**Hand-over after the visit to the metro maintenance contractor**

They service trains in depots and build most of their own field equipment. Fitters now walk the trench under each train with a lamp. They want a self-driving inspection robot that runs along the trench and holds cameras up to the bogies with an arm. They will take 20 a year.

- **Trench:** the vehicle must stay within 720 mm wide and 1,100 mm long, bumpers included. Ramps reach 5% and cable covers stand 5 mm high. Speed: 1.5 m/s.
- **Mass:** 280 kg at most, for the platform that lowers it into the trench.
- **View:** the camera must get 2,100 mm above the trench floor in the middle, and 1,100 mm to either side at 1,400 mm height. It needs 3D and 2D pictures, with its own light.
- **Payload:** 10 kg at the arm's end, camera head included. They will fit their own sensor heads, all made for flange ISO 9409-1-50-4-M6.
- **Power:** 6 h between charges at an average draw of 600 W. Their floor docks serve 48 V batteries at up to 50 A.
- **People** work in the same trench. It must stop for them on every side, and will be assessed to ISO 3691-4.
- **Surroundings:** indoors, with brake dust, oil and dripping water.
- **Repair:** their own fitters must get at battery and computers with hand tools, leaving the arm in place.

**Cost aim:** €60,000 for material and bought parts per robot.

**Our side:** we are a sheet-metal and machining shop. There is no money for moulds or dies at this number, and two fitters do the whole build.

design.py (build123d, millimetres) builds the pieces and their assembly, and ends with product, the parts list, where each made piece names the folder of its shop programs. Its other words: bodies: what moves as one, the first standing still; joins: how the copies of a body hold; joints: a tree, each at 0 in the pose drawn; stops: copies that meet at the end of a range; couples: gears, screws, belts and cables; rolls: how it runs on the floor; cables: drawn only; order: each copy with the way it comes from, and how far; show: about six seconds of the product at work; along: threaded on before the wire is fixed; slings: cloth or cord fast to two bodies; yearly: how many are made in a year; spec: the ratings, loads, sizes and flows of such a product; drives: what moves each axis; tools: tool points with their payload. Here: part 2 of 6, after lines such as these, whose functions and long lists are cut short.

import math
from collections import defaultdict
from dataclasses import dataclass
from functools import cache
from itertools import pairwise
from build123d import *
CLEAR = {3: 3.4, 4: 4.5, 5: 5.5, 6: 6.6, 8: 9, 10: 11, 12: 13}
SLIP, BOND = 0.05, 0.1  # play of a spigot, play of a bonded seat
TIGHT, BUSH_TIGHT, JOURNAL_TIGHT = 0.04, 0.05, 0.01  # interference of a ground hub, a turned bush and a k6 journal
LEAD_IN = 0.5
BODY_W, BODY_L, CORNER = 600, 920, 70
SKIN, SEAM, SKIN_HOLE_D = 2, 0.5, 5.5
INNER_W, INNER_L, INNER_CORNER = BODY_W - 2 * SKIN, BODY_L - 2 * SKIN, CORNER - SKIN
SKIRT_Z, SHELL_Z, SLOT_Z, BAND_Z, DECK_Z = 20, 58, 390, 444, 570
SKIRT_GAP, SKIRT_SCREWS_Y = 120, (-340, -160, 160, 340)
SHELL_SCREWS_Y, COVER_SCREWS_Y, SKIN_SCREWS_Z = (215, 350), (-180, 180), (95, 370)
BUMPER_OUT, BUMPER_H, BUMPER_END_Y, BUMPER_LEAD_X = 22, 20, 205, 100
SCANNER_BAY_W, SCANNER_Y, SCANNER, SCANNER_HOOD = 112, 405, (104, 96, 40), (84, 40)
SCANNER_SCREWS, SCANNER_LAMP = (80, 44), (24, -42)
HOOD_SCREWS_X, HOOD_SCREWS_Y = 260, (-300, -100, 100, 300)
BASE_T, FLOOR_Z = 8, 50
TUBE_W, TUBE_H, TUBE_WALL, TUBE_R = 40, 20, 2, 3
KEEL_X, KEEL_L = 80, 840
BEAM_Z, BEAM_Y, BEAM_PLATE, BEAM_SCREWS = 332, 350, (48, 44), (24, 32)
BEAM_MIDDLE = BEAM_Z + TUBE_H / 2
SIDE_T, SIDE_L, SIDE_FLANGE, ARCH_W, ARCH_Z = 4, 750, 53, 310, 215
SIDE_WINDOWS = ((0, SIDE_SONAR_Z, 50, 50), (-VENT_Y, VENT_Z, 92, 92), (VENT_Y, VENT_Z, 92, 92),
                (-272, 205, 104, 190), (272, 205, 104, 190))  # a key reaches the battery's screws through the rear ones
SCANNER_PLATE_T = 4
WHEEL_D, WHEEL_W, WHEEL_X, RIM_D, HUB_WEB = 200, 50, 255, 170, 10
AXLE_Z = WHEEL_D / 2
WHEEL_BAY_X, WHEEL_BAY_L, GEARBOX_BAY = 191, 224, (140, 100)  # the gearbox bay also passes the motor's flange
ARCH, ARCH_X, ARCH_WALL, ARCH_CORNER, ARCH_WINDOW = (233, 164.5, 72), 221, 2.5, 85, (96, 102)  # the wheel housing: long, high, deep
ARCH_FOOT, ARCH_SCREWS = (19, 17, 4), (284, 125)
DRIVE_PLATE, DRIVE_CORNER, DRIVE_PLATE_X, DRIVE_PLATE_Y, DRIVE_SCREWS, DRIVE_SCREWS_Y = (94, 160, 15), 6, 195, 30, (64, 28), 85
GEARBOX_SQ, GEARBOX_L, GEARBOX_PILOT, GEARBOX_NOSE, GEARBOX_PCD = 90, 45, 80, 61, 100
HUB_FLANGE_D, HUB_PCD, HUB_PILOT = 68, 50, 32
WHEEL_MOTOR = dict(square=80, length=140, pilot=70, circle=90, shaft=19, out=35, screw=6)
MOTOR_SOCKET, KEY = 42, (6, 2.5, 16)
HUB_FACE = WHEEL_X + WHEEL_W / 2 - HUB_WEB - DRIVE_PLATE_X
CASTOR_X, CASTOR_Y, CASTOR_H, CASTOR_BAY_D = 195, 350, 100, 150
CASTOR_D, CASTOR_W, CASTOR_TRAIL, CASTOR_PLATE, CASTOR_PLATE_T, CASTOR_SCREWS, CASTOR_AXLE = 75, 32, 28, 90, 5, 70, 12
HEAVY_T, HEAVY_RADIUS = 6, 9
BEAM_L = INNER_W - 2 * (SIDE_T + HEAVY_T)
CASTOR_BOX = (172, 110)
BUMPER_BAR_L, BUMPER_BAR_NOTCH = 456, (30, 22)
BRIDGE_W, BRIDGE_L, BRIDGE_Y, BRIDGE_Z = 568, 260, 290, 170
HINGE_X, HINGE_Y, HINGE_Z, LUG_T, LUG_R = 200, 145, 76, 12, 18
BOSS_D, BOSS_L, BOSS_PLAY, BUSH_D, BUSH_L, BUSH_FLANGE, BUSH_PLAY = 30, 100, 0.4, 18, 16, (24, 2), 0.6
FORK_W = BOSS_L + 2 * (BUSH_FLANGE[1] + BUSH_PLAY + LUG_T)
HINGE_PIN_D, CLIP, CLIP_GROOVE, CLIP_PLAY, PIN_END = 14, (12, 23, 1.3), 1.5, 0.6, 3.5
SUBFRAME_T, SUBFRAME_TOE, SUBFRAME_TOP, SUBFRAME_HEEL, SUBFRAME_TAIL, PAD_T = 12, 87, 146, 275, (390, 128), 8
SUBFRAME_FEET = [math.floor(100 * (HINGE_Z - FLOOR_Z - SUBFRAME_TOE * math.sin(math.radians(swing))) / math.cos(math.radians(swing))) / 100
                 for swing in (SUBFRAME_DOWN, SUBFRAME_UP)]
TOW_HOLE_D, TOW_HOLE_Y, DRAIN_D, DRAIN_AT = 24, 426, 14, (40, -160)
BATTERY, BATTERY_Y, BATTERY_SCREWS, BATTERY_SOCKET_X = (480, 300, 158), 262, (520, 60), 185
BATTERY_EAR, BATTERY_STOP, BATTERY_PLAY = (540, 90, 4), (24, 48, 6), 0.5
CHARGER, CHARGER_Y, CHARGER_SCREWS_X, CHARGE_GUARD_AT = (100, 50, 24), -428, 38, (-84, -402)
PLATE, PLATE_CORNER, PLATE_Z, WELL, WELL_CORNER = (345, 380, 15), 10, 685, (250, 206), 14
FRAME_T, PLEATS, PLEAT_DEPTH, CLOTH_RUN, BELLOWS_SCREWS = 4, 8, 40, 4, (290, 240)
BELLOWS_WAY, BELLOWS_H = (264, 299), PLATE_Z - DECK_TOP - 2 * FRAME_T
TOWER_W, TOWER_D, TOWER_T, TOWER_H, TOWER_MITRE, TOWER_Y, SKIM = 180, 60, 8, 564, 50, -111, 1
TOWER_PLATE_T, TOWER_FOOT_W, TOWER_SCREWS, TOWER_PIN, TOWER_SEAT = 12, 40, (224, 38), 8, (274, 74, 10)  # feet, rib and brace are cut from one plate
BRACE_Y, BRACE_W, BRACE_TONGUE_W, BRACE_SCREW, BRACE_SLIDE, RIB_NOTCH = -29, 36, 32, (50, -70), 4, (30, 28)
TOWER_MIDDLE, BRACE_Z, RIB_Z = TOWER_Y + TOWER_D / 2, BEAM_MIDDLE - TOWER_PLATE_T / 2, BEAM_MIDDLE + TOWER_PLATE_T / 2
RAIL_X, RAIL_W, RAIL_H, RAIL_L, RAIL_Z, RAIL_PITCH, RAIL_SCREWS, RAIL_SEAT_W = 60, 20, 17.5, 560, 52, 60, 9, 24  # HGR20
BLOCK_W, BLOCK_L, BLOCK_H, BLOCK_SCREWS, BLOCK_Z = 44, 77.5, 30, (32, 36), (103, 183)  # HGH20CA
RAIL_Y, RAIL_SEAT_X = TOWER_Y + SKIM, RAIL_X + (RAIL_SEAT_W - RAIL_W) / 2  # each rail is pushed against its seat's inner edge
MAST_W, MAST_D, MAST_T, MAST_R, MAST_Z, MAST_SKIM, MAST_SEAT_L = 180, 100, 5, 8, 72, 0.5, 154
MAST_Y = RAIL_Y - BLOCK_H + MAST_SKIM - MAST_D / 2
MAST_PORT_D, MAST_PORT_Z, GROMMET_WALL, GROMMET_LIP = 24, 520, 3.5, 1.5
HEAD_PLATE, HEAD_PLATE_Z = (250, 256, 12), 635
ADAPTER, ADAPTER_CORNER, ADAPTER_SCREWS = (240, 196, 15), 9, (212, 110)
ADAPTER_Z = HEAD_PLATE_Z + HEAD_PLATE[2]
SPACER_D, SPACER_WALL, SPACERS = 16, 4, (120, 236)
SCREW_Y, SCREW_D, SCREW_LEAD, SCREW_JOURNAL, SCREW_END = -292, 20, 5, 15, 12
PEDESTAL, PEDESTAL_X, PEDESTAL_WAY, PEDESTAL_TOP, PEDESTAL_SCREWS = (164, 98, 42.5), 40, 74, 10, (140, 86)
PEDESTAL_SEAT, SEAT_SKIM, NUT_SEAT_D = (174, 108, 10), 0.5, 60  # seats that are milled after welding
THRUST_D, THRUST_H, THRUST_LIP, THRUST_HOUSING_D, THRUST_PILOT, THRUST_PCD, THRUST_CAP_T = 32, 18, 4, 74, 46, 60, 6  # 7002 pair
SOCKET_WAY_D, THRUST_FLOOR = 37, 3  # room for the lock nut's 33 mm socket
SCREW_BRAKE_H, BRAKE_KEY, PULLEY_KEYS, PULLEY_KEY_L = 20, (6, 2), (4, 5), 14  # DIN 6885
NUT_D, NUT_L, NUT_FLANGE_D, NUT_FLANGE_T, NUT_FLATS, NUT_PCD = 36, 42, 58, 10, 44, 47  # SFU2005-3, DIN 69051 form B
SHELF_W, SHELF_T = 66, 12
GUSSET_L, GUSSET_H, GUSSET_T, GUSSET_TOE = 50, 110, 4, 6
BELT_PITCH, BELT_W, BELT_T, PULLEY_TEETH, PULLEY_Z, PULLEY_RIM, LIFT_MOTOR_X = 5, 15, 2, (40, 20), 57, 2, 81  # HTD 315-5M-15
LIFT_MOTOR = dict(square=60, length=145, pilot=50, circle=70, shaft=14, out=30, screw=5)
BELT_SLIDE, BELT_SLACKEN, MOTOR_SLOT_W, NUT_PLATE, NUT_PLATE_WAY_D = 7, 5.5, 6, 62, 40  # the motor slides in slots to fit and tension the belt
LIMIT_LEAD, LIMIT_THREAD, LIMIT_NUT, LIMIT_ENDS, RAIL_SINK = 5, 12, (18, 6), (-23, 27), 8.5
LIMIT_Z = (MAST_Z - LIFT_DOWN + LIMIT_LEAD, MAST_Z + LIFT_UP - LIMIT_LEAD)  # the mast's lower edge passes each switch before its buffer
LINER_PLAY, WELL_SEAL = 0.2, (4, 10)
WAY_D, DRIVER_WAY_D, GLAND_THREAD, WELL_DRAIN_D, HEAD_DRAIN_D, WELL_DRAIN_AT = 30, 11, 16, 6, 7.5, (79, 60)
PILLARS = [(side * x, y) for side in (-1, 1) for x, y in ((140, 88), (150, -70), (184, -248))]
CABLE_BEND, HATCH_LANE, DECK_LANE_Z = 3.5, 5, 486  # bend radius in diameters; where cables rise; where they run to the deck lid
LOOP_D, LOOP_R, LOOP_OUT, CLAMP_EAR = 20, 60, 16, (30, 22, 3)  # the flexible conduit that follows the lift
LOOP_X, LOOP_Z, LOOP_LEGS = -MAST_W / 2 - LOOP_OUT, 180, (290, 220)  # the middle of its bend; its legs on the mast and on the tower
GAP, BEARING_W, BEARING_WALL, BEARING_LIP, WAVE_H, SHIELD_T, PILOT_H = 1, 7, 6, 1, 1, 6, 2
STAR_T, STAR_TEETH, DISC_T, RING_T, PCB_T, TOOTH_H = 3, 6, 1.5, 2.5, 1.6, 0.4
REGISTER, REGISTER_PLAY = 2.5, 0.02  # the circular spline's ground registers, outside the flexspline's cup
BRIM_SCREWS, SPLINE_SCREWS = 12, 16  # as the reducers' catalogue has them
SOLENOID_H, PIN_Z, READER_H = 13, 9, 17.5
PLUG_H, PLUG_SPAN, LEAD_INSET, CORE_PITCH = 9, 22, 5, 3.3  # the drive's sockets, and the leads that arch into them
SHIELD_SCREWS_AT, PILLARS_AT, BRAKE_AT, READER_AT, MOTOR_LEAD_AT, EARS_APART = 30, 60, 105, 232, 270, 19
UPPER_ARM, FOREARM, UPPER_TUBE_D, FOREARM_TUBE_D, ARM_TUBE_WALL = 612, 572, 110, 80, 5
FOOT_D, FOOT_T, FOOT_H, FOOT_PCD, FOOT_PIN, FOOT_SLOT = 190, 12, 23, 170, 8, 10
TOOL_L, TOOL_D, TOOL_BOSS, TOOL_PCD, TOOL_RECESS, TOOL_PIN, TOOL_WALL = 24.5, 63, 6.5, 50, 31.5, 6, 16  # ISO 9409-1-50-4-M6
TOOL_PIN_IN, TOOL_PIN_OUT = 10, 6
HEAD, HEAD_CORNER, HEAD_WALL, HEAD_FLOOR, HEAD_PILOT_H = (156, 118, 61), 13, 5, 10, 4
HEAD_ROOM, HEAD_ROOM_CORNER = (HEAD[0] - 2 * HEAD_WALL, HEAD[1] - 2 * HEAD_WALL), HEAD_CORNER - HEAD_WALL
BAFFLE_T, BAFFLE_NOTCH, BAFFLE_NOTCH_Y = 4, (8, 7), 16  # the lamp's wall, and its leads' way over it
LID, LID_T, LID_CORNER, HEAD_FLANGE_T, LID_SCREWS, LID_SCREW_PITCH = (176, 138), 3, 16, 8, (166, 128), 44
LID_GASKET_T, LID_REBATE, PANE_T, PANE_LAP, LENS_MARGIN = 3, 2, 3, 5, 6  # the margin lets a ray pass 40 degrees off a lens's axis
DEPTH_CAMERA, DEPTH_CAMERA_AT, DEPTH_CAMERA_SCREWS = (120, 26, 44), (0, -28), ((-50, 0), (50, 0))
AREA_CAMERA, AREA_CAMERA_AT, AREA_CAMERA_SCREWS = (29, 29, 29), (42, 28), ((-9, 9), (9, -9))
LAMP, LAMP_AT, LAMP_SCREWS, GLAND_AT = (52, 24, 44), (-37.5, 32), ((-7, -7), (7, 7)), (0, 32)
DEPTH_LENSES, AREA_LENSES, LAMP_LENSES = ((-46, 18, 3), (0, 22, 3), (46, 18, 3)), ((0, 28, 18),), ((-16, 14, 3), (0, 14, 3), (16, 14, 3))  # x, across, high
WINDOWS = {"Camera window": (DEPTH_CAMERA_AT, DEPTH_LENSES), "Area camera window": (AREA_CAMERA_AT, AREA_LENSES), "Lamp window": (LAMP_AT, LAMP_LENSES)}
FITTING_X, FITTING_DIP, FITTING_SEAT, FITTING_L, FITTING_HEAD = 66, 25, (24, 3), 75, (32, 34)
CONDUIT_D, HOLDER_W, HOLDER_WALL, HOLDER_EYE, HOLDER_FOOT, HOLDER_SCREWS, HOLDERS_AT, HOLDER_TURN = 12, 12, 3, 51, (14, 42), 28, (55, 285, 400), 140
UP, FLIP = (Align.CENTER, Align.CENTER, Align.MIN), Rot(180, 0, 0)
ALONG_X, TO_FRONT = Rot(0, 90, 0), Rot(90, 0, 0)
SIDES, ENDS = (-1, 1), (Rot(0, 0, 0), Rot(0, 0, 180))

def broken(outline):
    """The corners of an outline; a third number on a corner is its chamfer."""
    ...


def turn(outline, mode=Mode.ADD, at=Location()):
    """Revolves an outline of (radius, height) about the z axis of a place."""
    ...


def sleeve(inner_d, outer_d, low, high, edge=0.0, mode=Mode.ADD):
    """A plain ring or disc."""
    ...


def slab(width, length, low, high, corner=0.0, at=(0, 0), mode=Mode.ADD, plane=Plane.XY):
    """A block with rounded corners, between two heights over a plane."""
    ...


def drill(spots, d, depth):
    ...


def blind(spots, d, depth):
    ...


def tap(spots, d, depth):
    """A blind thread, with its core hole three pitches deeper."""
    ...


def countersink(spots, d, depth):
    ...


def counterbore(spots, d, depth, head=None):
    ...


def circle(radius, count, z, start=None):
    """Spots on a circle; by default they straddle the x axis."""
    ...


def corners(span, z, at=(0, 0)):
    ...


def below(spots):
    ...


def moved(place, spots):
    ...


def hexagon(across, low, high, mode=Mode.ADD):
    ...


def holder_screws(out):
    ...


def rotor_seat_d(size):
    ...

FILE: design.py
@cache
def make_flexspline(size):
    """Hat type: a toothed thin cup, a diaphragm and a brim."""
    with BuildPart() as cup:
        inner, low, brim = size.cup_r - TOOTH_H, PILOT_H + 1, size.race[1]
        turn([(inner, low), (size.cup_r + TOOTH_H, low), (size.cup_r + TOOTH_H, size.spline_h), (size.cup_r, size.spline_h + 1), (size.cup_r, brim), (size.gear_r - SLIP, brim),
              (size.gear_r - SLIP, size.seat), (size.race_r + 1, size.seat), (size.race_r + 1, brim + 0.8), (inner, brim + 0.8)])
        drill(circle(size.gear_circle, BRIM_SCREWS, size.seat), CLEAR[size.screw], size.seat - brim)
    return cup.part


@cache
def make_circular_spline(size):
    """Its spigot centres it in the output bearing, and its recess takes the flange's pilot; both are ground true to the teeth."""
    with BuildPart() as ring:
        teeth, spigot, top = size.cup_r + TOOTH_H + BOND, size.register_r - REGISTER_PLAY / 2, size.spline_h + PILOT_H
        turn([(size.register_r, 0, 0.3), (size.spline_r, 0, LEAD_IN), (size.spline_r, size.spline_h, 0.3), (spigot, size.spline_h), (spigot, top, 0.3), (teeth, top),
              (teeth, PILOT_H + 0.5), (size.register_r, PILOT_H + 0.5)])
        drill(circle(size.spline_circle, SPLINE_SCREWS, size.spline_h, 0), CLEAR[size.screw], size.spline_h)
    return ring.part


@cache
def make_wave_generator(size):
    """The oval cam with its flexible bearing, drawn round"""
    with BuildPart() as cam:
        low, high, hub, outer = PILOT_H + 1, size.spline_h, size.hub / 2, size.cup_r - TOOTH_H - SLIP
        turn([(hub, low, 0.3), (hub + 3, low), (hub + 3, low + 2), (outer - 6, low + 2), (outer - 6, low), (outer, low, 0.3), (outer, high, 0.3), (hub, high)])
    return cam.part


def raceway(size, play):
    """The V in which the crossed rollers run."""
    middle, r = sum(size.race) / 2, size.race_r - 1 + play
    return [(r, middle - 2), (r + 2, middle), (r, middle + 2)]


@cache
def make_output_inner_ring(size):
    with BuildPart() as ring:
        inner, outer, top = size.cup_r + 1.5, size.race_r - 1, size.race[1] - 1
        recess = size.spline_h + PILOT_H + 0.5
        turn([(inner, recess), (size.register_r, recess), (size.register_r, size.spline_h, 0.3), (outer, size.spline_h), *raceway(size, 0), (outer, top), (inner, top)])
        drill(circle(size.spline_circle, SPLINE_SCREWS, top, 0), size.screw, top - size.spline_h)
    return ring.part


@cache
def make_output_outer_ring(size):
    with BuildPart() as ring:
        inner, outer, (low, high) = size.race_r - 1 + BOND, size.gear_r - SLIP / 2, size.race
        turn([(inner, low), *raceway(size, BOND), (inner, high - 0.5), (inner + 2, high - 0.5), (inner + 2, high), (outer, high, 0.3), (outer, low, 0.3)])
        drill(circle(size.gear_circle, BRIM_SCREWS, high), CLEAR[size.screw], high - low)
    return ring.part


@cache
def make_stator(size):
    """The stack with its potted end windings."""
    with BuildPart() as stator:
        sleeve(size.rotor_d + 1, size.stator_d - SLIP, size.stack_z, size.stack_z + size.stack)
        sleeve(size.rotor_d + 3, size.stator_d - 6, size.stack_z - size.winding, size.stack_z + size.stack + size.winding, 1.5)
    return stator.part


@cache
def make_rotor(size):
    """Magnets on a steel ring with a web."""
    with BuildPart() as rotor:
        bore, outer, low, high = rotor_seat_d(size) / 2, size.rotor_d / 2, size.stack_z, size.stack_z + size.stack
        turn([(bore, low, 0.3), (outer, low), (outer, high), (outer - 5, high), (outer - 5, low + 4), (bore + 2.5, low + 4), (bore + 2.5, high), (bore, high)])
    return rotor.part


@cache
def make_wave_spring(size):
    """Preloads both bearings from under the front one's outer ring. 1.8 high when free; drawn flat at its fitted height"""
    with BuildPart() as spring:
        sleeve(2 * size.bearing_r - 5, 2 * size.bearing_r - 0.4, 0, WAVE_H)
    return spring.part


@cache
def make_code_disc(size):
    with BuildPart() as disc:
        sleeve(size.hub + BOND, 2 * size.star_r - 4, 0, DISC_T)
    return disc.part


@cache
def make_encoder_ring(size):
    with BuildPart() as ring:
        sleeve(size.tube[0] + BOND, 2 * size.star_r - 12, 0, RING_T)
    return ring.part


def eared_foot():
    slab(8, EARS_APART + 7, 0, 2, 2)
    drill([Pos(0, side * EARS_APART / 2, 2) for side in SIDES], CLEAR[3], 2)


@cache
def make_brake_solenoid():
    """Without power its pin springs out into the star. Drawn powered and in one piece"""
    with BuildPart() as solenoid:
        eared_foot()
        slab(13, 12, 0, SOLENOID_H, 1, (0.5, 0))
        turn([(0, 0), (2, 0), (2, 3, 0.5), (0, 3)], at=Pos(-6, 0, PIN_Z) * Rot(0, -90, 0))
    return solenoid.part


@cache
def make_encoder_head():
    """Reads the motor's code disc from above and the output's ring from the side."""
    with BuildPart() as head:
        eared_foot()
        slab(10, 12, 0, READER_H, 1)
        slab(12, 10, READER_H - RING_T, READER_H, at=(-9.4, 0))
    return head.part


def line_sockets(size):
    """Where the line from the neck and the line through the shaft are plugged."""
    return size.bore_r - LEAD_INSET - PLUG_SPAN, -PLUG_SPAN


def joint_leads(size):
    """Motor, brake and encoders: angle, radius, the height at which the lead begins, and its diameter."""
    return ((MOTOR_LEAD_AT, (size.stator_d + size.rotor_d) / 4, size.stack_z + size.stack + size.winding, 3),
            (BRAKE_AT, size.star_r + 10, size.shield_top + SOLENOID_H, 2), (READER_AT, size.star_r + 10, size.shield_top + READER_H, 2))


@cache
def make_joint_drive(size):
    """A round servo drive. All its keyed sockets are on top, under the cap; the leads rise through its hole and through notches in its edge."""
    outer = size.pillar_r + 4.5
    with BuildPart() as drive:
        sleeve(size.tube[0] + 2, 2 * outer, 0, PCB_T)
        drill(circle(size.pillar_r, 3, PCB_T, PILLARS_AT), 3.2, PCB_T)
        slab(2 * LEAD_INSET + 6, 12, 0, PCB_T, 2, (size.bore_r, 0), Mode.SUBTRACT)
        for x in line_sockets(size):
            slab(7, 14, PCB_T, PLUG_H, 1, (x, 0))
        for angle, radius, _, d in joint_leads(size):
            along = Plane(Rot(0, 0, angle))
            slab(outer, d + 3, 0, PCB_T, 2, (radius - 3 + outer / 2, 0), Mode.SUBTRACT, along)
            slab(5, 8, PCB_T, PCB_T + (CABLE_BEND + 1) * d, 1, (radius - CABLE_BEND * d - 2.5, 0), plane=along)
        with Locations(*[Rot(0, 0, angle) * Pos(size.pillar_r - 2, 0, PCB_T) for angle in (35, 130, 152)]):
            Cylinder(4, 10, align=UP)
        with Locations(*[Rot(0, 0, angle) * Pos(size.pillar_r - 2, 0, PCB_T) for angle in (204, 217, 251, 322, 336)]):
            Box(6, 5, 1.5, align=UP)
    return drive.part


# ================================================================ camera head and conduit
def camera_screws(z):
    units = ((DEPTH_CAMERA_AT, DEPTH_CAMERA_SCREWS), (AREA_CAMERA_AT, AREA_CAMERA_SCREWS), (LAMP_AT, LAMP_SCREWS))
    return [Pos(*at, z) * Pos(*spot, 0) for at, spots in units for spot in spots]


def gland_place():
    return Pos(HEAD[0] / 2, *GLAND_AT) * ALONG_X


def lid_screws(z):
    along = [Pos(k * LID_SCREW_PITCH / 2, side * LID_SCREWS[1] / 2, z) for side in SIDES for k in (-3, -1, 1, 3)]
    return along + corners((LID_SCREWS[0], LID_SCREW_PITCH), z)


def head_rooms():
    """The middle and size of three pockets: two make the cameras' L-shaped room, and the lamp has the last for itself."""
    half = [(size - BAFFLE_T) / 2 for size in HEAD_ROOM]
    x, y = ((size + BAFFLE_T) / 4 for size in HEAD_ROOM)
    return ((0, -y), (HEAD_ROOM[0], half[1])), ((x, 0), (half[0], HEAD_ROOM[1])), ((-x, y), half)


def make_camera_housing():
    """A milled tub with a pilot for the tool flange, and a flange with a rebate for the lid's gasket. Its floor screws and the baffle's notch get black sealant."""
    height = HEAD[2]
    with BuildPart() as housing:
        slab(*HEAD[:2], 0, height, HEAD_CORNER)
        slab(*LID, height - HEAD_FLANGE_T, height, LID_CORNER)
        slab(*HEAD[:2], height - LID_REBATE, height, HEAD_CORNER, mode=Mode.SUBTRACT)
        for at, size in head_rooms():
            slab(*size, HEAD_FLOOR, height, HEAD_ROOM_CORNER, at, Mode.SUBTRACT)
        slab(3 * BAFFLE_T, BAFFLE_NOTCH[0], height - LID_REBATE - BAFFLE_NOTCH[1], height, at=(0, BAFFLE_NOTCH_Y), mode=Mode.SUBTRACT)
        turn([(0, -HEAD_PILOT_H), ((TOOL_RECESS - SLIP) / 2, -HEAD_PILOT_H, LEAD_IN), ((TOOL_RECESS - SLIP) / 2, 0), (0, 0)])
        counterbore(circle(TOOL_PCD / 2, 4, HEAD_FLOOR), 6, HEAD_FLOOR)
        blind(below([Pos(TOOL_PCD / 2, 0, 0)]), TOOL_PIN + BOND, TOOL_PIN_OUT + 0.5)
        drill(camera_screws(HEAD_FLOOR), CLEAR[3], HEAD_FLOOR)
        drill(lid_screws(height), 3, HEAD_FLANGE_T)
        drill([gland_place()], GLAND_THREAD, HEAD_WALL)
    return housing.part


def make_camera_gasket():
    """Closed-cell EPDM sponge round both rooms, drawn free; the lid, seated on the flange, squeezes it by a third."""
    with BuildPart() as gasket:
        slab(HEAD[0] - SEAM, HEAD[1] - SEAM, 0, LID_GASKET_T, HEAD_CORNER - SEAM / 2)
        for at, size in head_rooms():
            slab(*size, 0, LID_GASKET_T, HEAD_ROOM_CORNER, at, Mode.SUBTRACT)
    return gasket.part


def view(lenses, margin, low, high, at=(0, 0), mode=Mode.ADD):
    """A round or oblong that passes a row of lenses by a margin."""
    width, length = max(2 * abs(x) + across for x, across, _ in lenses) + 2 * margin, max(across for _, across, _ in lenses) + 2 * margin
    if width == length:
        turn([(0, low), (width / 2, low), (width / 2, high), (0, high)], mode, Pos(*at))
    else:
        slab(width, length, low, high, margin, at, mode)


def make_camera_lid():
    """Each camera and the lamp look through a pane of their own, so no flash comes back from the glass."""
    with BuildPart() as lid:
        slab(*LID, 0, LID_T, LID_CORNER)
        for at, lenses in WINDOWS.values():
            view(lenses, LENS_MARGIN, 0, LID_T, at, Mode.SUBTRACT)
        drill(lid_screws(LID_T), CLEAR[3], LID_T)
    return lid.part


def make_window(name):
    """Bonded under the lid with silicone."""
    with BuildPart() as pane:
        view(WINDOWS[name][1], LENS_MARGIN + PANE_LAP, -PANE_T, 0)
    return pane.part


def optic(size, spots, lenses):
    """A camera or lamp: a case with threads below and lenses (x, across, high) above."""
    with BuildPart() as case:
        slab(*size[:2], 0, size[2], 3)
        for x, across, high in lenses:
            turn([(0, 0), (across / 2, 0), (across / 2, high), (across / 2 - 2, high), (0, high - 1)], at=Pos(x, 0, size[2]))
        drill(below([Pos(*spot, 0) for spot in spots]), 3, 7)
    return case.part


def make_depth_camera():
    return optic(DEPTH_CAMERA, DEPTH_CAMERA_SCREWS, DEPTH_LENSES)


def make_area_camera():
    return optic(AREA_CAMERA, AREA_CAMERA_SCREWS, AREA_LENSES)


def make_head_lamp():
    return optic(LAMP, LAMP_SCREWS, LAMP_LENSES)


def make_gland():
    with BuildPart() as gland:
        hexagon(19, 0, 3.5)
        turn([(0, -8), (8, -8), (8, 0), (7.6, 0), (7.6, 5.5), (10.6, 5.5), (10.6, 19), (7.6, 25), (0, 25)])
        drill([Pos(0, 0, 25)], 9, 33)
    return gland.part


def make_conduit_holder():
    """A saddle on the forearm tube, with an eye for the cameras' cable. Drawn about the tube's axis."""
    with BuildPart() as holder:
        slab(HOLDER_FOOT[0], HOLDER_FOOT[1], 0, FOREARM_TUBE_D / 2 + HOLDER_WALL, 4, plane=Plane.YZ)
        with BuildSketch():
            with Locations((HOLDER_EYE, 0)):
                Circle(CONDUIT_D / 2 + 1 + HOLDER_WALL)
                Circle(CONDUIT_D / 2 + 1, mode=Mode.SUBTRACT)
        extrude(amount=HOLDER_W / 2, both=True)
        sleeve(0, FOREARM_TUBE_D, -HOLDER_FOOT[1], HOLDER_FOOT[1], mode=Mode.SUBTRACT)
        drill(holder_screws(HOLDER_WALL), CLEAR[4], 2 * HOLDER_WALL)
    return holder.part


def fitting_head():
    """The middle of the fitting's head, which is swivelled upright."""
    return Pos(0, 0, FITTING_L) * Rot(90 + FITTING_DIP, 0, 0)


def make_conduit_fitting():
    """A stem with a swivel head, from which the spiral cable rises. It turns with the base, just over the plate and out of the shoulder's way."""
    head_r, half = FITTING_HEAD[0] / 2, FITTING_HEAD[1] / 2
    with BuildPart() as fitting:
        hexagon(19, 0, 5)
        turn([(0, -12), (GLAND_THREAD / 2, -12), (GLAND_THREAD / 2, 0), (7, 0), (7, FITTING_L), (0, FITTING_L)])
        turn([(0, -half), (head_r, -half, 4), (head_r, half, 3), (0, half)], at=fitting_head())
        drill([Pos(0, 0, FITTING_L)], 10, FITTING_L + 12)
        drill([fitting_head() * Pos(0, 0, half)], 24, half + 9)
    return fitting.part


# ================================================================ frame and running gear, all
def box_tube(length):
    with BuildPart() as tube:
        slab(TUBE_W, TUBE_H, -length / 2, length / 2, TUBE_R, plane=Plane.YZ)
        slab(TUBE_W - 2 * TUBE_WALL, TUBE_H - 2 * TUBE_WALL, -length / 2, length / 2, TUBE_R - TUBE_WALL, mode=Mode.SUBTRACT, plane=Plane.YZ)
    return tube.part


def make_keel():
    return box_tube(KEEL_L)


def make_cross_beam():
    return box_tube(BEAM_L)


def make_beam_plate():
    """Welded on the end of a beam, and screwed to the side frame from outside."""
    with BuildPart() as plate:
        slab(*BEAM_PLATE, -HEAVY_T, 0, 3)
        drill(corners(BEAM_SCREWS, 0), 4, HEAVY_T)
    return plate.part


def beam_end(y):
    """Where a beam meets the inside of the right side frame."""
    return Pos(INNER_W / 2 - SIDE_T, y, BEAM_MIDDLE) * Plane.YZ.location


def beam_screws(y):
    return moved(beam_end(y), corners(BEAM_SCREWS, SIDE_T))


def on_side(x, ys, zs):
    """Spots on the right side, facing out."""
    return [Pos(x, y, z) * ALONG_X for y in ys for z in zs]


def both_ends(spots):
    return [end * spot for end in ENDS for spot in spots]


def pedestal_screws(z):
    return corners(PEDESTAL_SCREWS, z, (PEDESTAL_X, 0))


def charger_screws(z):
    return [Pos(side * CHARGER_SCREWS_X, CHARGER_Y, z) for side in SIDES]


def charge_guard_screws(z):
    return moved(Pos(*CHARGE_GUARD_AT), case_screws("Charge guard", z))


def arch_screws(z):
    return [Pos(ARCH_SCREWS[0], side * ARCH_SCREWS[1], z) for side in SIDES]


def tower_screws(z):
    return corners(TOWER_SCREWS, z, (0, TOWER_MIDDLE))


def tower_pins(z):
    return [Pos(side * TOWER_SCREWS[0] / 2, TOWER_MIDDLE, z) for side in SIDES]


def make_base_plate():
    """The seats of tower and pedestal are milled in one plane in the welded frame, which is open above them.
    A tow hook takes the rear hole through the skirt's gap."""
    with BuildPart() as plate:
        with BuildSketch():
            RectangleRounded(INNER_W, INNER_L, INNER_CORNER)
            with Locations((-BODY_W / 2, 0), (BODY_W / 2, 0)):
                RectangleRounded(BODY_W - 2 * WHEEL_BAY_X, WHEEL_BAY_L, 10, mode=Mode.SUBTRACT)
                RectangleRounded(BODY_W - 2 * GEARBOX_BAY[0], GEARBOX_BAY[1], 5, mode=Mode.SUBTRACT)
            with GridLocations(2 * CASTOR_X, 2 * CASTOR_Y, 2, 2):
                Circle(CASTOR_BAY_D / 2, mode=Mode.SUBTRACT)
            for spot, across in (((0, TOW_HOLE_Y), TOW_HOLE_D), (DRAIN_AT, DRAIN_D), ((0, CHARGER_Y + 10), 18)):
                with Locations(spot):
                    Circle(across / 2, mode=Mode.SUBTRACT)
        extrude(amount=BASE_T)
        slab(*PEDESTAL_SEAT[:2], BASE_T - SEAT_SKIM, BASE_T, PEDESTAL_SEAT[2], (PEDESTAL_X, SCREW_Y), Mode.SUBTRACT)
        slab(*TOWER_SEAT[:2], BASE_T - SEAT_SKIM, BASE_T, TOWER_SEAT[2], (0, TOWER_MIDDLE), Mode.SUBTRACT)
        drill(tower_screws(BASE_T), 8, BASE_T)
        drill(tower_pins(BASE_T), TOWER_PIN, BASE_T)
        drill(moved(Pos(0, SCREW_Y), pedestal_screws(BASE_T)) + [Pos(x, y, BASE_T) for x, y in PILLARS], 6, BASE_T)
        drill(charger_screws(BASE_T), CLEAR[5], BASE_T)
        drill(charge_guard_screws(BASE_T) + both_ends(arch_screws(BASE_T)), 4, BASE_T)
        tap(both_ends(on_side(INNER_W / 2, SKIRT_SCREWS_Y, [BASE_T / 2])), 4, 8)
    return plate.part


def skin_screws(x):
    return on_side(x, [side * y for side in SIDES for y in SHELL_SCREWS_Y] + list(COVER_SCREWS_Y), SKIN_SCREWS_Z)


def hood_screws(z):
    return [Pos(HOOD_SCREWS_X, y, z) for y in HOOD_SCREWS_Y]


def make_side_frame():
    """A web with an arch for the wheel, and a flange that carries the hood. Drawn where it stands on the right; it has the brace's holes for either side."""
    outer = INNER_W / 2
    with BuildPart() as frame:
        with BuildSketch(Plane.XZ) as section:
            Polygon((outer, FLOOR_Z), (outer, SLOT_Z), (outer - SIDE_FLANGE, SLOT_Z), (outer - SIDE_FLANGE, SLOT_Z - SIDE_T), (outer - SIDE_T, SLOT_Z - SIDE_T),
                    (outer - SIDE_T, FLOOR_Z), align=None)
            fillet(section.vertices().sort_by_distance((outer, SLOT_Z, 0))[0], 2 * SIDE_T)
            fillet(section.vertices().sort_by_distance((outer - SIDE_T, SLOT_Z - SIDE_T, 0))[0], SIDE_T)
        extrude(amount=SIDE_L / 2, both=True)
        for y, z, width, height in ((0, 0, ARCH_W, 2 * ARCH_Z), *SIDE_WINDOWS):
            slab(width, height, outer - SIDE_T, outer, 20, (y, z), Mode.SUBTRACT, Plane.YZ)
        drill(skin_screws(outer) + hood_screws(SLOT_Z), 4, SIDE_T)
        countersink([spot for side in SIDES for y in (BEAM_Y, BRACE_Y) for spot in beam_screws(side * y)], 4, SIDE_T)
    return frame.part


def make_bumper_bar():
    """Backs the shell behind the bumper. Either notch passes the bumper's lead."""
    height = SHELL_Z + BUMPER_H - FLOOR_Z
    with BuildPart() as bar:
        slab(BUMPER_BAR_L, height, 0, HEAVY_T, at=(0, height / 2))
        for side in SIDES:
            slab(BUMPER_BAR_NOTCH[0], 2 * BUMPER_BAR_NOTCH[1], 0, HEAVY_T, 4, (side * BUMPER_LEAD_X, height), Mode.SUBTRACT)
    return bar.part


def make_scanner_plate():
    with BuildPart() as plate:
        length = SCANNER_Y + SCANNER[1] / 2 - BEAM_Y + TUBE_W / 2 - 8
        slab(SCANNER[0], length, 0, SCANNER_PLATE_T, 6, (0, length / 2 - SCANNER[1] / 2 + 2))
        drill(corners(SCANNER_SCREWS, SCANNER_PLATE_T), CLEAR[4], SCANNER_PLATE_T)
    return plate.part


def saddle(width, length, height):
    """A plate with two legs bent down."""
    with BuildSketch(Plane.XZ) as section:
        RectangleRounded(width, 2 * height, HEAVY_T + HEAVY_RADIUS)
        RectangleRounded(width - 2 * HEAVY_T, 2 * (height - HEAVY_T), HEAVY_RADIUS, mode=Mode.SUBTRACT)
        Rectangle(width, height, align=(Align.CENTER, Align.MAX), mode=Mode.SUBTRACT)
    extrude(section.sketch, length / 2, both=True)


def make_castor_box():
    with BuildPart() as box:
        top = CASTOR_H + HEAVY_T - FLOOR_Z
        saddle(*CASTOR_BOX, top)
        drill(corners((CASTOR_SCREWS, CASTOR_SCREWS), top), 6, HEAVY_T)
    return box.part


def make_battery_bridge():
    """Carries the battery over the subframes, and reaches past its rear face to a trolley of the same height."""
    with BuildPart() as bridge:
        top = BRIDGE_Z - FLOOR_Z
        saddle(BRIDGE_W, BRIDGE_L, top)
        drill(corners(BATTERY_SCREWS, top, (0, BATTERY_Y - BRIDGE_Y)), 6, HEAVY_T)
    return bridge.part


def make_battery_stop():
    """Its bevel and flank guide the pack's side, and the pack's ear meets its end with the screw holes in line."""
    width, length, thick = BATTERY_STOP
    with BuildPart() as stop:
        with BuildSketch():
            Polygon(*broken([(-width / 2, -length), (width / 2, -length), (width / 2, 0, 6), (-width / 2, 0, 6)]), align=None)
        extrude(amount=thick)
    return stop.part


def make_frame_lug():
    with BuildPart() as lug:
        with BuildSketch():
            Circle(LUG_R)
            Rectangle(2 * LUG_R, HINGE_Z - FLOOR_Z, align=(Align.CENTER, Align.MAX))
            Circle(HINGE_PIN_D / 2, mode=Mode.SUBTRACT)
        extrude(amount=LUG_T)
    return lug.part


def make_subframe_plate():
    """The beam of a side rocker, drawn about its hinge: drive wheel in front, castor behind. The corners of its foot are its stops on the base plate."""
    top, pad = SUBFRAME_TOP - HINGE_Z, CASTOR_H + PAD_T - HINGE_Z
    heel, tail = SUBFRAME_HEEL - HINGE_Y, SUBFRAME_TAIL[0] - HINGE_Y
    with BuildPart() as plate:
        with BuildSketch():
            Polygon((-SUBFRAME_TOE, -SUBFRAME_FEET[0]), (SUBFRAME_TOE, -SUBFRAME_FEET[1]), (heel, pad), (tail, pad), (tail, SUBFRAME_TAIL[1] - HINGE_Z), (0, top),
                    (-SUBFRAME_TOE, top), align=None)
            Circle((BOSS_D + BOSS_PLAY) / 2, mode=Mode.SUBTRACT)
        extrude(amount=SUBFRAME_T)
        drill(corners(DRIVE_SCREWS[::-1], SUBFRAME_T, (DRIVE_SCREWS_Y - HINGE_Y, AXLE_Z - HINGE_Z)), 8, SUBFRAME_T)
    return plate.part


def make_hinge_boss():
    """Long, so that its two bushes take the wheel's side forces."""
    with BuildPart() as boss:
        sleeve(BUSH_D, BOSS_D, -BOSS_L / 2, BOSS_L / 2)
    return boss.part


def make_castor_pad():
    with BuildPart() as pad:
        slab(CASTOR_PLATE, CASTOR_PLATE, 0, PAD_T, 8)
        drill(corners((CASTOR_SCREWS, CASTOR_SCREWS), PAD_T), 6, PAD_T)
    return pad.part


def make_hinge_bush():
    with BuildPart() as bush:
        bore, seat, flange, thick = HINGE_PIN_D / 2, (BUSH_D + BUSH_TIGHT) / 2, BUSH_FLANGE[0] / 2, BUSH_FLANGE[1]
        turn([(bore, -BUSH_L, 0.3), (seat, -BUSH_L, LEAD_IN), (seat, 0), (flange, 0), (flange, thick, 0.3), (bore, thick, 0.3)])
    return bush.part


def make_hinge_pin():
    """With a groove for a clip outside each lug."""
    with BuildPart() as pin:
        r, groove, start = (HINGE_PIN_D - BOND) / 2, CLIP[0] / 2, FORK_W / 2 + CLIP_PLAY
        end = start + CLIP_GROOVE + PIN_END
        half = [(r, start), (groove, start), (groove, start + CLIP_GROOVE), (r, start + CLIP_GROOVE), (r, end, LEAD_IN), (0, end)]
        turn(half + [(across, -along, *edge) for across, along, *edge in reversed(half)])
    return pin.part


def make_e_clip():
    with BuildPart() as clip:
        sleeve(CLIP[0], CLIP[1], 0, CLIP[2])
        slab(CLIP[1], CLIP[0] - 1.5, 0, CLIP[2], at=(CLIP[1] / 2, 0), mode=Mode.SUBTRACT)
    return clip.part


def make_wheel_housing():
    """Keeps the tyre's spray from the electrics; the side cover shuts its open side. Drawn where it stands on the right."""
    length, height, depth = ARCH
    outer = ARCH_X + depth
    with BuildPart() as housing:
        slab(length, 2 * height, ARCH_X, outer, ARCH_CORNER, plane=Plane.YZ)
        slab(length - 2 * ARCH_WALL, 2 * (height - ARCH_WALL), ARCH_X + ARCH_WALL, outer, ARCH_CORNER - ARCH_WALL, mode=Mode.SUBTRACT, plane=Plane.YZ)
        slab(ARCH_WINDOW[0], 2 * ARCH_WINDOW[1], ARCH_X, outer, ARCH_WINDOW[0] / 2 - 4, mode=Mode.SUBTRACT, plane=Plane.YZ)
        split(bisect_by=Plane.XY, keep=Keep.TOP)
        for side in SIDES:
            slab(ARCH_FOOT[0], ARCH_FOOT[1] + ARCH_WALL, 0, ARCH_FOOT[2], at=(outer - ARCH_FOOT[0] / 2, side * (length + ARCH_FOOT[1] - ARCH_WALL) / 2))
        drill(arch_screws(ARCH_FOOT[2]), SKIN_HOLE_D, ARCH_FOOT[2])
    return housing.part

def make_castor_plate():
    with BuildPart() as plate:
        slab(CASTOR_PLATE, CASTOR_PLATE, -CASTOR_PLATE_T, 0, 8)
        turn([(0, -CASTOR_PLATE_T), (32, -CASTOR_PLATE_T), (32, -14), (20.1, -14), (20.1, -11), (24.1, -11), (24.1, -6.9), (0, -6.9)])
        drill(corners((CASTOR_SCREWS, CASTOR_SCREWS), 0), CLEAR[6], CASTOR_PLATE_T)
    return plate.part


def make_castor_fork():
    axle_z, half = CASTOR_D / 2 - CASTOR_H, CASTOR_W / 2 + 0.2
    with BuildPart() as fork:
        turn([(0, -20), (32, -20), (32, -14.1), (20, -14.1), (20, -10.9), (24, -10.9), (24, -7), (0, -7)])
        with BuildSketch(Plane.YZ.offset(half), Plane.YZ.offset(-half - 4)):
            Polygon((-24, -20), (CASTOR_TRAIL - 8, axle_z - 10), (CASTOR_TRAIL + 10, axle_z - 10), (CASTOR_TRAIL + 12, axle_z + 6), (24, -20), align=None)
        extrude(amount=4, dir=(1, 0, 0))
        turn([(0, -half - 4), (CASTOR_AXLE / 2, -half - 4), (CASTOR_AXLE / 2, half + 4), (0, half + 4)], at=Pos(0, CASTOR_TRAIL, axle_z) * ALONG_X)
    return fork.part


def make_castor_wheel():
    with BuildPart() as wheel:
        bore, r, half = (CASTOR_AXLE + BOND) / 2, CASTOR_D / 2, CASTOR_W / 2
        turn([(bore, -half), (12, -half), (14, 2 - half), (r, 2 - half, 2), (r, half - 2, 2), (14, half - 2), (12, half), (bore, half)])
    return wheel.part


def drive_screws(z):
    return corners(DRIVE_SCREWS, z, (0, DRIVE_SCREWS_Y))


def make_drive_plate():
    """Carries the gearbox; its tail is screwed to the subframe's beam."""
    height, length, thick = DRIVE_PLATE
    with BuildPart() as plate:
        slab(height, length, 0, thick, DRIVE_CORNER, (0, DRIVE_PLATE_Y))
        drill([Pos(0, 0, thick)], GEARBOX_PILOT, thick)
        drill(circle(GEARBOX_PCD / 2, 4, thick), CLEAR[6], thick)
        drill(drive_screws(thick), CLEAR[8], thick)
    return plate.part


def make_gearbox_housing():
    with BuildPart() as housing:
        slab(GEARBOX_SQ, GEARBOX_SQ, -GEARBOX_L, 0, 6)
        turn([(0, 0), ((GEARBOX_PILOT - SLIP) / 2, 0), ((GEARBOX_PILOT - SLIP) / 2, GEARBOX_NOSE, 1), (0, GEARBOX_NOSE)])
        pilot = WHEEL_MOTOR["pilot"] / 2
        turn([(0, -GEARBOX_L), (pilot, -GEARBOX_L), (pilot, 3.9 - GEARBOX_L), (16.05, 3.9 - GEARBOX_L), (16.05, -23.1), (35, -23.1), (35, 10), (22.55, 10), (22.55, GEARBOX_NOSE),
              (0, GEARBOX_NOSE)], Mode.SUBTRACT)
        drill(circle(GEARBOX_PCD / 2, 4, 0) + below(circle(WHEEL_MOTOR["circle"] / 2, 4, -GEARBOX_L)), 6, 14)
    return housing.part


def make_gearbox_output():
    """Planet carrier and hub flange; teeth, planets and hub bearings are inside the unit"""
    with BuildPart() as output:
        pilot, flange = (HUB_PILOT - SLIP) / 2, HUB_FLANGE_D / 2
        turn([(12.1, -19.9), (34.5, -19.9), (34.5, 9.9), (22.5, 9.9), (22.5, GEARBOX_NOSE + 0.1), (flange, GEARBOX_NOSE + 0.1), (flange, HUB_FACE), (pilot, HUB_FACE),
              (pilot, HUB_FACE + 4, LEAD_IN), (0, HUB_FACE + 4), (0, -1.9), (12.1, -1.9)])
        drill(circle(HUB_PCD / 2, 6, HUB_FACE), 6, HUB_FACE - GEARBOX_NOSE - 0.1)
    return output.part


def make_gearbox_sun():
    with BuildPart() as sun:
        bore, low = WHEEL_MOTOR["shaft"] / 2, 4 - GEARBOX_L
        turn([(bore, low), (16, low), (16, -23), (19, -23), (19, -20.1), (12, -20.1), (12, -2), (0, -2), (0, -8), (bore, -8)])
        slab(2 * KEY[1] + 0.4, KEY[0], low, -21, at=(bore, 0), mode=Mode.SUBTRACT)
    return sun.part


def motor_room(motor, play):
    """The rotor with its shaft ends."""
    shaft, rotor, length = motor["shaft"] / 2 + play, motor["square"] / 4 + play, motor["length"]
    return [(0, 10 - length - play), (shaft, 10 - length - play), (shaft, -80 - play), (rotor, -80 - play), (rotor, play - 16), (shaft, play - 16), (shaft, motor["out"]), (0, motor["out"])]


def servo_case(motor):
    """A flanged servo with brake and encoder; the flange's face is at z = 0, the sockets face +y."""
    side, length, hole = motor["square"], motor["length"], motor["circle"] / 2
    with BuildPart() as case:
        slab(side, side, -length, 0, 4)
        with Locations(*corners((math.sqrt(2) * hole + 8, math.sqrt(2) * hole + 8), -length)):
            Box(20, 20, length - 8, align=UP, mode=Mode.SUBTRACT)
        sleeve(0, motor["pilot"] - SLIP, 0, 3)
        slab(32, 12, -MOTOR_SOCKET - 12, -MOTOR_SOCKET + 12, at=(0, side / 2 + 6))
        turn(motor_room(motor, SLIP), Mode.SUBTRACT)
        drill(circle(hole, 4, 0), CLEAR[motor["screw"]], 8)
    return case.part


def make_wheel_motor():
    return servo_case(WHEEL_MOTOR)


def make_wheel_motor_shaft():
    with BuildPart() as shaft:
        turn(motor_room(WHEEL_MOTOR, 0))
        slab(2 * KEY[1], KEY[0], 7, 7 + KEY[2], at=(WHEEL_MOTOR["shaft"] / 2, 0))
    return shaft.part


def make_wheel_hub():
    with BuildPart() as hub:
        rim, low = (RIM_D - BOND) / 2, HUB_WEB - WHEEL_W
        turn([(HUB_PILOT / 2, 0, LEAD_IN), (rim - 10, 0, 3), (rim - 10, low, LEAD_IN), (rim, low, LEAD_IN), (rim, HUB_WEB, 1), (HUB_PILOT / 2, HUB_WEB, LEAD_IN)])
        drill(circle(HUB_PCD / 2, 6, HUB_WEB), CLEAR[6], HUB_WEB)
    return hub.part


def make_tyre():
    with BuildPart() as tyre:
        low = HUB_WEB - WHEEL_W
        turn([(RIM_D / 2, low), (WHEEL_D / 2, low, 3), (WHEEL_D / 2, HUB_WEB, 3), (RIM_D / 2, HUB_WEB)])
    return tyre.part


# ================================================================ lift
def rail_holes(z):
    """Along a rail that lies along y."""
    first = (RAIL_L - (RAIL_SCREWS - 1) * RAIL_PITCH) / 2
    return [Pos(0, first + k * RAIL_PITCH, z) for k in range(RAIL_SCREWS)]


def rail_places():
    """In the tower's coordinates."""
    return [Pos(side * RAIL_X, SKIM, RAIL_Z - FLOOR_Z) * TO_FRONT for side in SIDES]


def loop_end(leg):
    """Where the cable loop hangs: leg 0 on the mast, leg 1 on the tower."""
    return Pos(-MAST_W / 2, MAST_Y + 2 * LOOP_R * leg, LOOP_Z + LOOP_LEGS[leg])


def clamp_screws(out):
    return [Pos(-out, side * CLAMP_EAR[0] / 4, CLAMP_EAR[1] / 2) * Rot(0, -90, 0) for side in SIDES]


def make_loop_clamp():
    width, height, thick = CLAMP_EAR
    with BuildPart() as clamp:
        slab(2 * LOOP_OUT, width, -12, 0, at=(-LOOP_OUT, 0))
        slab(thick, width, 0, height, at=(-thick / 2, 0))
        drill([Pos(-LOOP_OUT, 0, 0)], LOOP_D, 12)
        drill(clamp_screws(thick), CLEAR[5], thick)
    return clamp.part


def make_lift_tower():
    """A steel channel, mitred to pass under the bellows. With feet and rib it is a weldment of its own, whose rail seats are milled before it is bolted in"""
    with BuildPart() as tower:
        slab(TOWER_W, TOWER_D, 0, TOWER_H, at=(0, TOWER_D / 2))
        slab(TOWER_W - 2 * TOWER_T, TOWER_D, 0, TOWER_H, at=(0, TOWER_D / 2 + TOWER_T), mode=Mode.SUBTRACT)
        split(bisect_by=Plane(Pos(0, 0, TOWER_H) * Rot(-TOWER_MITRE, 0, 0)), keep=Keep.BOTTOM)
        for side in SIDES:
            slab(RAIL_SEAT_W, 2 * SKIM, 0, TOWER_H, at=(side * RAIL_SEAT_X, 0), mode=Mode.SUBTRACT)
        drill([spot for rail in rail_places() for spot in moved(rail, rail_holes(0))], 5, TOWER_T - SKIM)
        drill([Pos(0, 0, z - FLOOR_Z) * TO_FRONT for z in LIMIT_Z], LIMIT_THREAD, TOWER_T)
        drill(moved(Pos(0, -TOWER_Y, -FLOOR_Z) * loop_end(1), clamp_screws(0)), 5, TOWER_T)
    return tower.part


def make_tower_foot():
    """Welded beside the channel, whose sawn end stays clear of the seat. Drawn where it stands on the right, over its milled sole"""
    thick = TOWER_PLATE_T - SEAT_SKIM
    with BuildPart() as foot:
        slab(TOWER_FOOT_W, TOWER_D, 0, thick, at=((TOWER_W + TOWER_FOOT_W) / 2, 0))
        drill([Pos(TOWER_SCREWS[0] / 2, side * TOWER_SCREWS[1] / 2, thick) for side in SIDES], CLEAR[8], thick)
        drill([Pos(TOWER_SCREWS[0] / 2, 0, thick)], TOWER_PIN, thick)
    return foot.part


def brace_screws(z):
    return [Pos(side * BRACE_SCREW[0], BRACE_SCREW[1], z) for side in SIDES]


def make_tower_rib():
    """Across the channel, between two rows of rail screws. Its slots let the brace be clamped where the tower stands; its notch passes a limit switch's lead"""
    with BuildPart() as rib:
        slab(TOWER_W - 2 * TOWER_T, TOWER_D - TOWER_T, 0, TOWER_PLATE_T, at=(0, TOWER_MIDDLE + TOWER_T / 2))
        slab(RIB_NOTCH[0], 2 * RIB_NOTCH[1], 0, TOWER_PLATE_T, 8, (0, TOWER_Y + TOWER_D), Mode.SUBTRACT)
        with BuildSketch():
            with Locations(*brace_screws(0)):
                SlotCenterToCenter(BRACE_SLIDE, CLEAR[8], 90)
        extrude(amount=TOWER_PLATE_T, mode=Mode.SUBTRACT)
    return rib.part


def make_tower_brace():
    """Leads the arm's moment from the tower into the side frames; its two tongues lie under the rib"""
    x, y = BRACE_SCREW
    with BuildPart() as brace:
        with BuildSketch():
            with Locations((0, BRACE_Y)):
                Rectangle(BEAM_L, BRACE_W)
            with Locations(*[(side * x, (y + BRACE_Y) / 2) for side in SIDES]):
                SlotCenterToCenter(BRACE_Y - y, BRACE_TONGUE_W, 90)
        extrude(amount=TOWER_PLATE_T)
        drill(brace_screws(TOWER_PLATE_T), 8, TOWER_PLATE_T)
    return brace.part


def rail_section(play, low, high, mode):
    half = RAIL_W / 2 + play
    right = [(half, 0), (half, 7 + play), (half - 2, 9), (half - 2, 11), (half, 13 - play), (half, RAIL_H + play)]
    with BuildSketch(Plane.XZ.offset(-high)) as section:
        Polygon(*right, *[(-x, z) for x, z in reversed(right)], align=None)
    extrude(section.sketch, high - low, mode=mode)


def make_rail():
    with BuildPart() as rail:
        rail_section(0, 0, RAIL_L, Mode.ADD)
        counterbore(rail_holes(RAIL_H), 5, RAIL_H, RAIL_SINK)
    return rail.part


def make_rail_block():
    with BuildPart() as block:
        slab(BLOCK_W, BLOCK_L, 4.6, BLOCK_H, 2)
        rail_section(SLIP, -BLOCK_L / 2, BLOCK_L / 2, Mode.SUBTRACT)
        drill(corners(BLOCK_SCREWS, BLOCK_H), 5, 7)
    return block.part


def block_places():
    """In the mast's coordinates, on the rails' seats."""
    return [Pos(side * RAIL_X, RAIL_Y - MAST_Y, z - MAST_Z) * TO_FRONT for side in SIDES for z in BLOCK_Z]


def block_screws(out):
    return [spot for block in block_places() for spot in moved(block, corners(BLOCK_SCREWS, BLOCK_H + out))]


def mast_port():
    return Pos(-MAST_W / 2, 0, MAST_PORT_Z - MAST_Z) * Rot(0, -90, 0)


def make_lift_mast():
    """A steel box section with a milled seat for the blocks, and holes in its front for the driver"""
    height = HEAD_PLATE_Z - MAST_Z
    with BuildPart() as mast:
        slab(MAST_W, MAST_D, 0, height, MAST_R)
        slab(MAST_W - 2 * MAST_T, MAST_D - 2 * MAST_T, 0, height, MAST_R - MAST_T, mode=Mode.SUBTRACT)
        slab(MAST_W, 2 * MAST_SKIM, 0, MAST_SEAT_L, at=(0, MAST_D / 2), mode=Mode.SUBTRACT)
        drill(block_screws(MAST_T - MAST_SKIM), CLEAR[5], MAST_T)
        drill(block_screws(MAST_D - MAST_SKIM), DRIVER_WAY_D, MAST_T)
        drill([mast_port()], MAST_PORT_D, MAST_T)
        drill(moved(Pos(0, -MAST_Y, -MAST_Z) * loop_end(0), clamp_screws(0)), 5, MAST_T)
    return mast.part


def make_grommet():
    with BuildPart() as grommet:
        hole, bore, lip = MAST_PORT_D / 2, MAST_PORT_D / 2 - GROMMET_WALL, MAST_PORT_D / 2 + GROMMET_LIP
        turn([(bore, 2, 1), (lip, 2, 1), (lip, 0), (hole, 0), (hole, -MAST_T), (lip, -MAST_T), (lip, -MAST_T - 2, 1), (bore, -MAST_T - 2, 1)])
    return grommet.part


def nut_bolts(z):
    return [Rot(0, 0, side * angle) * Pos(NUT_PCD / 2, 0, z) for side in SIDES for angle in (45, 90, 135)]


def make_nut_shelf():
    """Drawn about the ball screw with the nut's seat up, which is milled on the welded mast, square to the blocks"""
    with BuildPart() as shelf:
        with BuildSketch():
            Circle(SHELF_W / 2)
            Rectangle(SHELF_W, MAST_Y - MAST_D / 2 - SCREW_Y, align=(Align.CENTER, Align.MIN))
            Circle(NUT_D / 2 + 0.3, mode=Mode.SUBTRACT)
        extrude(amount=SHELF_T)
        drill([Pos(0, 0, SHELF_T)], NUT_SEAT_D, SEAT_SKIM)
        drill(nut_bolts(SHELF_T), CLEAR[6], SHELF_T)
    return shelf.part


def make_shelf_gusset():
    """Stands on each edge of the nut shelf, against the mast, and keeps the ball nut square under load"""
    with BuildPart() as gusset:
        with BuildSketch():
            Polygon((0, 0), (GUSSET_L, 0), (GUSSET_L, GUSSET_TOE), (GUSSET_TOE, GUSSET_H), (0, GUSSET_H), align=None)
        extrude(amount=GUSSET_T / 2, both=True)
    return gusset.part


def make_head_plate():
    """Welded on the mast"""
    width, length, thick = HEAD_PLATE
    with BuildPart() as plate:
        with BuildSketch():
            RectangleRounded(width, length, 8)
            Circle(WAY_D / 2, mode=Mode.SUBTRACT)
        extrude(amount=thick)
        drill(corners(ADAPTER_SCREWS, thick), 8, thick)
        drill(corners(SPACERS, thick), 6, thick)
        drill([Pos(*WELL_DRAIN_AT, thick)], HEAD_DRAIN_D, thick)
    return plate.part


def make_arm_adapter():
    """The floor of the dark well in the arm plate, which drains down the inside of the mast."""
    thick = ADAPTER[2]
    with BuildPart() as plate:
        slab(*ADAPTER[:2], 0, thick, ADAPTER_CORNER)
        drill([Pos(0, 0, thick)], WAY_D, thick)
        drill([Pos(*WELL_DRAIN_AT, thick)], WELL_DRAIN_D, thick)
        drill(circle(FOOT_PCD / 2, 4, thick), 8, thick)
        drill(circle(FOOT_PCD / 2, 2, thick, 0), FOOT_PIN, thick)
        drill(corners(ADAPTER_SCREWS, thick), CLEAR[8], thick)
    return plate.part


def make_plate_spacer():
    with BuildPart() as spacer:
        sleeve(SPACER_D - 2 * SPACER_WALL, SPACER_D, 0, PLATE_Z - ADAPTER_Z)
    return spacer.part


def make_arm_plate():
    width, length, thick = PLATE
    with BuildPart() as plate:
        slab(width, length, 0, thick, PLATE_CORNER)
        slab(*WELL, 0, thick, WELL_CORNER, mode=Mode.SUBTRACT)
        countersink(corners(SPACERS, thick), 6, thick)
        countersink(corners(BELLOWS_SCREWS, thick), 4, thick)
    return plate.part


def make_well_liner():
    """One half of the well's black wall, from the head plate up into the arm plate."""
    with BuildPart() as liner:
        wall(WELL[0] - 2 * LINER_PLAY, WELL[1] - 2 * LINER_PLAY, WELL_CORNER - LINER_PLAY, 0, PLATE_Z + PLATE[2] - 1 - ADAPTER_Z)
        keep_front(0)
    return liner.part


def make_well_seal():
    """A sponge strip round the adapter, drawn free; the liner squeezes it by 30%"""
    thick, width = WELL_SEAL
    with BuildPart() as seal:
        for out, mode in ((thick, Mode.ADD), (0, Mode.SUBTRACT)):
            slab(ADAPTER[0] + 2 * out, ADAPTER[1] + 2 * out, ADAPTER[2] - width - 1, ADAPTER[2] - 1, ADAPTER_CORNER + out, mode=mode)
    return seal.part


def make_bellows_frame():
    with BuildPart() as frame:
        slab(*PLATE[:2], 0, FRAME_T, 6)
        slab(*BELLOWS_WAY, 0, FRAME_T, 6, mode=Mode.SUBTRACT)
        drill(corners(BELLOWS_SCREWS, FRAME_T), 4, FRAME_T)
    return frame.part


def make_bellows():
    """Coated fabric; at the top of the stroke its pleats are three quarters open."""
    with BuildPart() as bellows:
        for inset, mode in ((0, Mode.ADD), (CLOTH_RUN, Mode.SUBTRACT)):
            for fold in range(2 * PLEATS + 1):
                with BuildSketch(Plane.XY.offset(BELLOWS_H * fold / (2 * PLEATS))):
                    step = 2 * (inset + fold % 2 * PLEAT_DEPTH)
                    Rectangle(PLATE[0] - step, PLATE[1] - step)
            loft(ruled=True, mode=mode)
    return bellows.part


def motor_slots():
    """The middle and width of the slots for the motor's pilot and screws."""
    middle = Pos(LIFT_MOTOR_X - BELT_SLACKEN + BELT_SLIDE / 2, 0)
    screws = moved(middle, circle(LIFT_MOTOR["circle"] / 2, 4, 0))
    return [((spot.position.X, spot.position.Y), across) for spot, across in [(middle, LIFT_MOTOR["pilot"]), *[(spot, MOTOR_SLOT_W) for spot in screws]]]


def make_motor_nut_plate():
    """Under the pedestal's top: the motor's screws clamp the top between it and the flange"""
    with BuildPart() as plate:
        slab(NUT_PLATE, NUT_PLATE, 0, HEAVY_T, 4)
        drill([Pos(0, 0, HEAVY_T)], NUT_PLATE_WAY_D, HEAVY_T)
        drill(circle(LIFT_MOTOR["circle"] / 2, 4, HEAVY_T), 5, HEAVY_T)
    return plate.part


def make_lift_pedestal():
    """A bridge over the belt, for the screw's bearings and the motor"""
    length, width, height = PEDESTAL
    with BuildPart() as block:
        slab(length, width, 0, height, at=(PEDESTAL_X, 0))
        slab(length, PEDESTAL_WAY, 0, height - PEDESTAL_TOP, at=(PEDESTAL_X, 0), mode=Mode.SUBTRACT)
        drill([Pos(0, 0, height)], THRUST_PILOT, PEDESTAL_TOP)
        with BuildSketch(Plane.XY.offset(height)):
            for spot, across in motor_slots():
                with Locations(spot):
                    SlotCenterToCenter(BELT_SLIDE, across)
        extrude(amount=-PEDESTAL_TOP, mode=Mode.SUBTRACT)
        drill(circle(THRUST_PCD / 2, 4, height), 5, PEDESTAL_TOP)
        drill(pedestal_screws(height), CLEAR[6], height)
    return block.part


def make_thrust_housing():
    with BuildPart() as housing:
        seat, pilot, outer, top = THRUST_D / 2, (THRUST_PILOT - SLIP) / 2, THRUST_HOUSING_D / 2, THRUST_LIP + THRUST_H
        way, floor = SOCKET_WAY_D / 2, THRUST_LIP - THRUST_FLOOR
        turn([(way, -5), (pilot, -5, LEAD_IN), (pilot, 0), (outer, 0, LEAD_IN), (outer, top, LEAD_IN), (seat, top, LEAD_IN), (seat, THRUST_LIP), (seat - 2.5, THRUST_LIP),
              (seat - 2.5, floor), (way, floor)])
        drill(circle(THRUST_PCD / 2, 4, top), CLEAR[5], top)
    return housing.part


def make_thrust_cap():
    with BuildPart() as cap:
        sleeve(SCREW_D + 4, THRUST_HOUSING_D, 0, THRUST_CAP_T, LEAD_IN)
        drill(circle(THRUST_PCD / 2, 4, THRUST_CAP_T), CLEAR[5], THRUST_CAP_T)
    return cap.part


def brake_room(play):
    """The hub with its friction disc."""
    hub, disc, low, high = 15 + play, 24 + play, 4 - play, 7 + play
    return [(0, 0), (hub, 0), (hub, low), (disc, low), (disc, high), (hub, high), (hub, SCREW_BRAKE_H - 3 + play), (0, SCREW_BRAKE_H - 3 + play)]


def make_screw_brake():
    """Holds the ball screw itself, so the lift stays up without its belt. Its coil and springs are inside the unit"""
    with BuildPart() as brake:
        sleeve(SCREW_D + 4, THRUST_HOUSING_D, 0, SCREW_BRAKE_H, LEAD_IN)
        turn(brake_room(BOND), Mode.SUBTRACT)
        counterbore(circle(THRUST_PCD / 2, 4, SCREW_BRAKE_H), 5, SCREW_BRAKE_H)
    return brake.part


def make_screw_brake_hub():
    with BuildPart() as hub:
        turn(brake_room(0))
        sleeve(0, SCREW_D + SLIP, 0, SCREW_BRAKE_H, mode=Mode.SUBTRACT)
        slab(2 * BRAKE_KEY[1] - 0.2, BRAKE_KEY[0], 0, SCREW_BRAKE_H - 3, at=(SCREW_D / 2, 0))
        split(bisect_by=Plane.XY.offset(1), keep=Keep.TOP)
    return hub.part


def make_pulley_key():
    side = PULLEY_KEYS[0]
    with BuildPart() as key:
        slab(side, side, 0, PULLEY_KEY_L)
    return key.part


def make_lock_nut():
    with BuildPart() as nut:
        turn([(SCREW_JOURNAL / 2, -8), (12.5, -8, LEAD_IN), (12.5, -1), (10, -1), (10, 0), (SCREW_JOURNAL / 2, 0)])
        with PolarLocations(12.5, 4):
            Box(4, 4, 20, mode=Mode.SUBTRACT)
    return nut.part
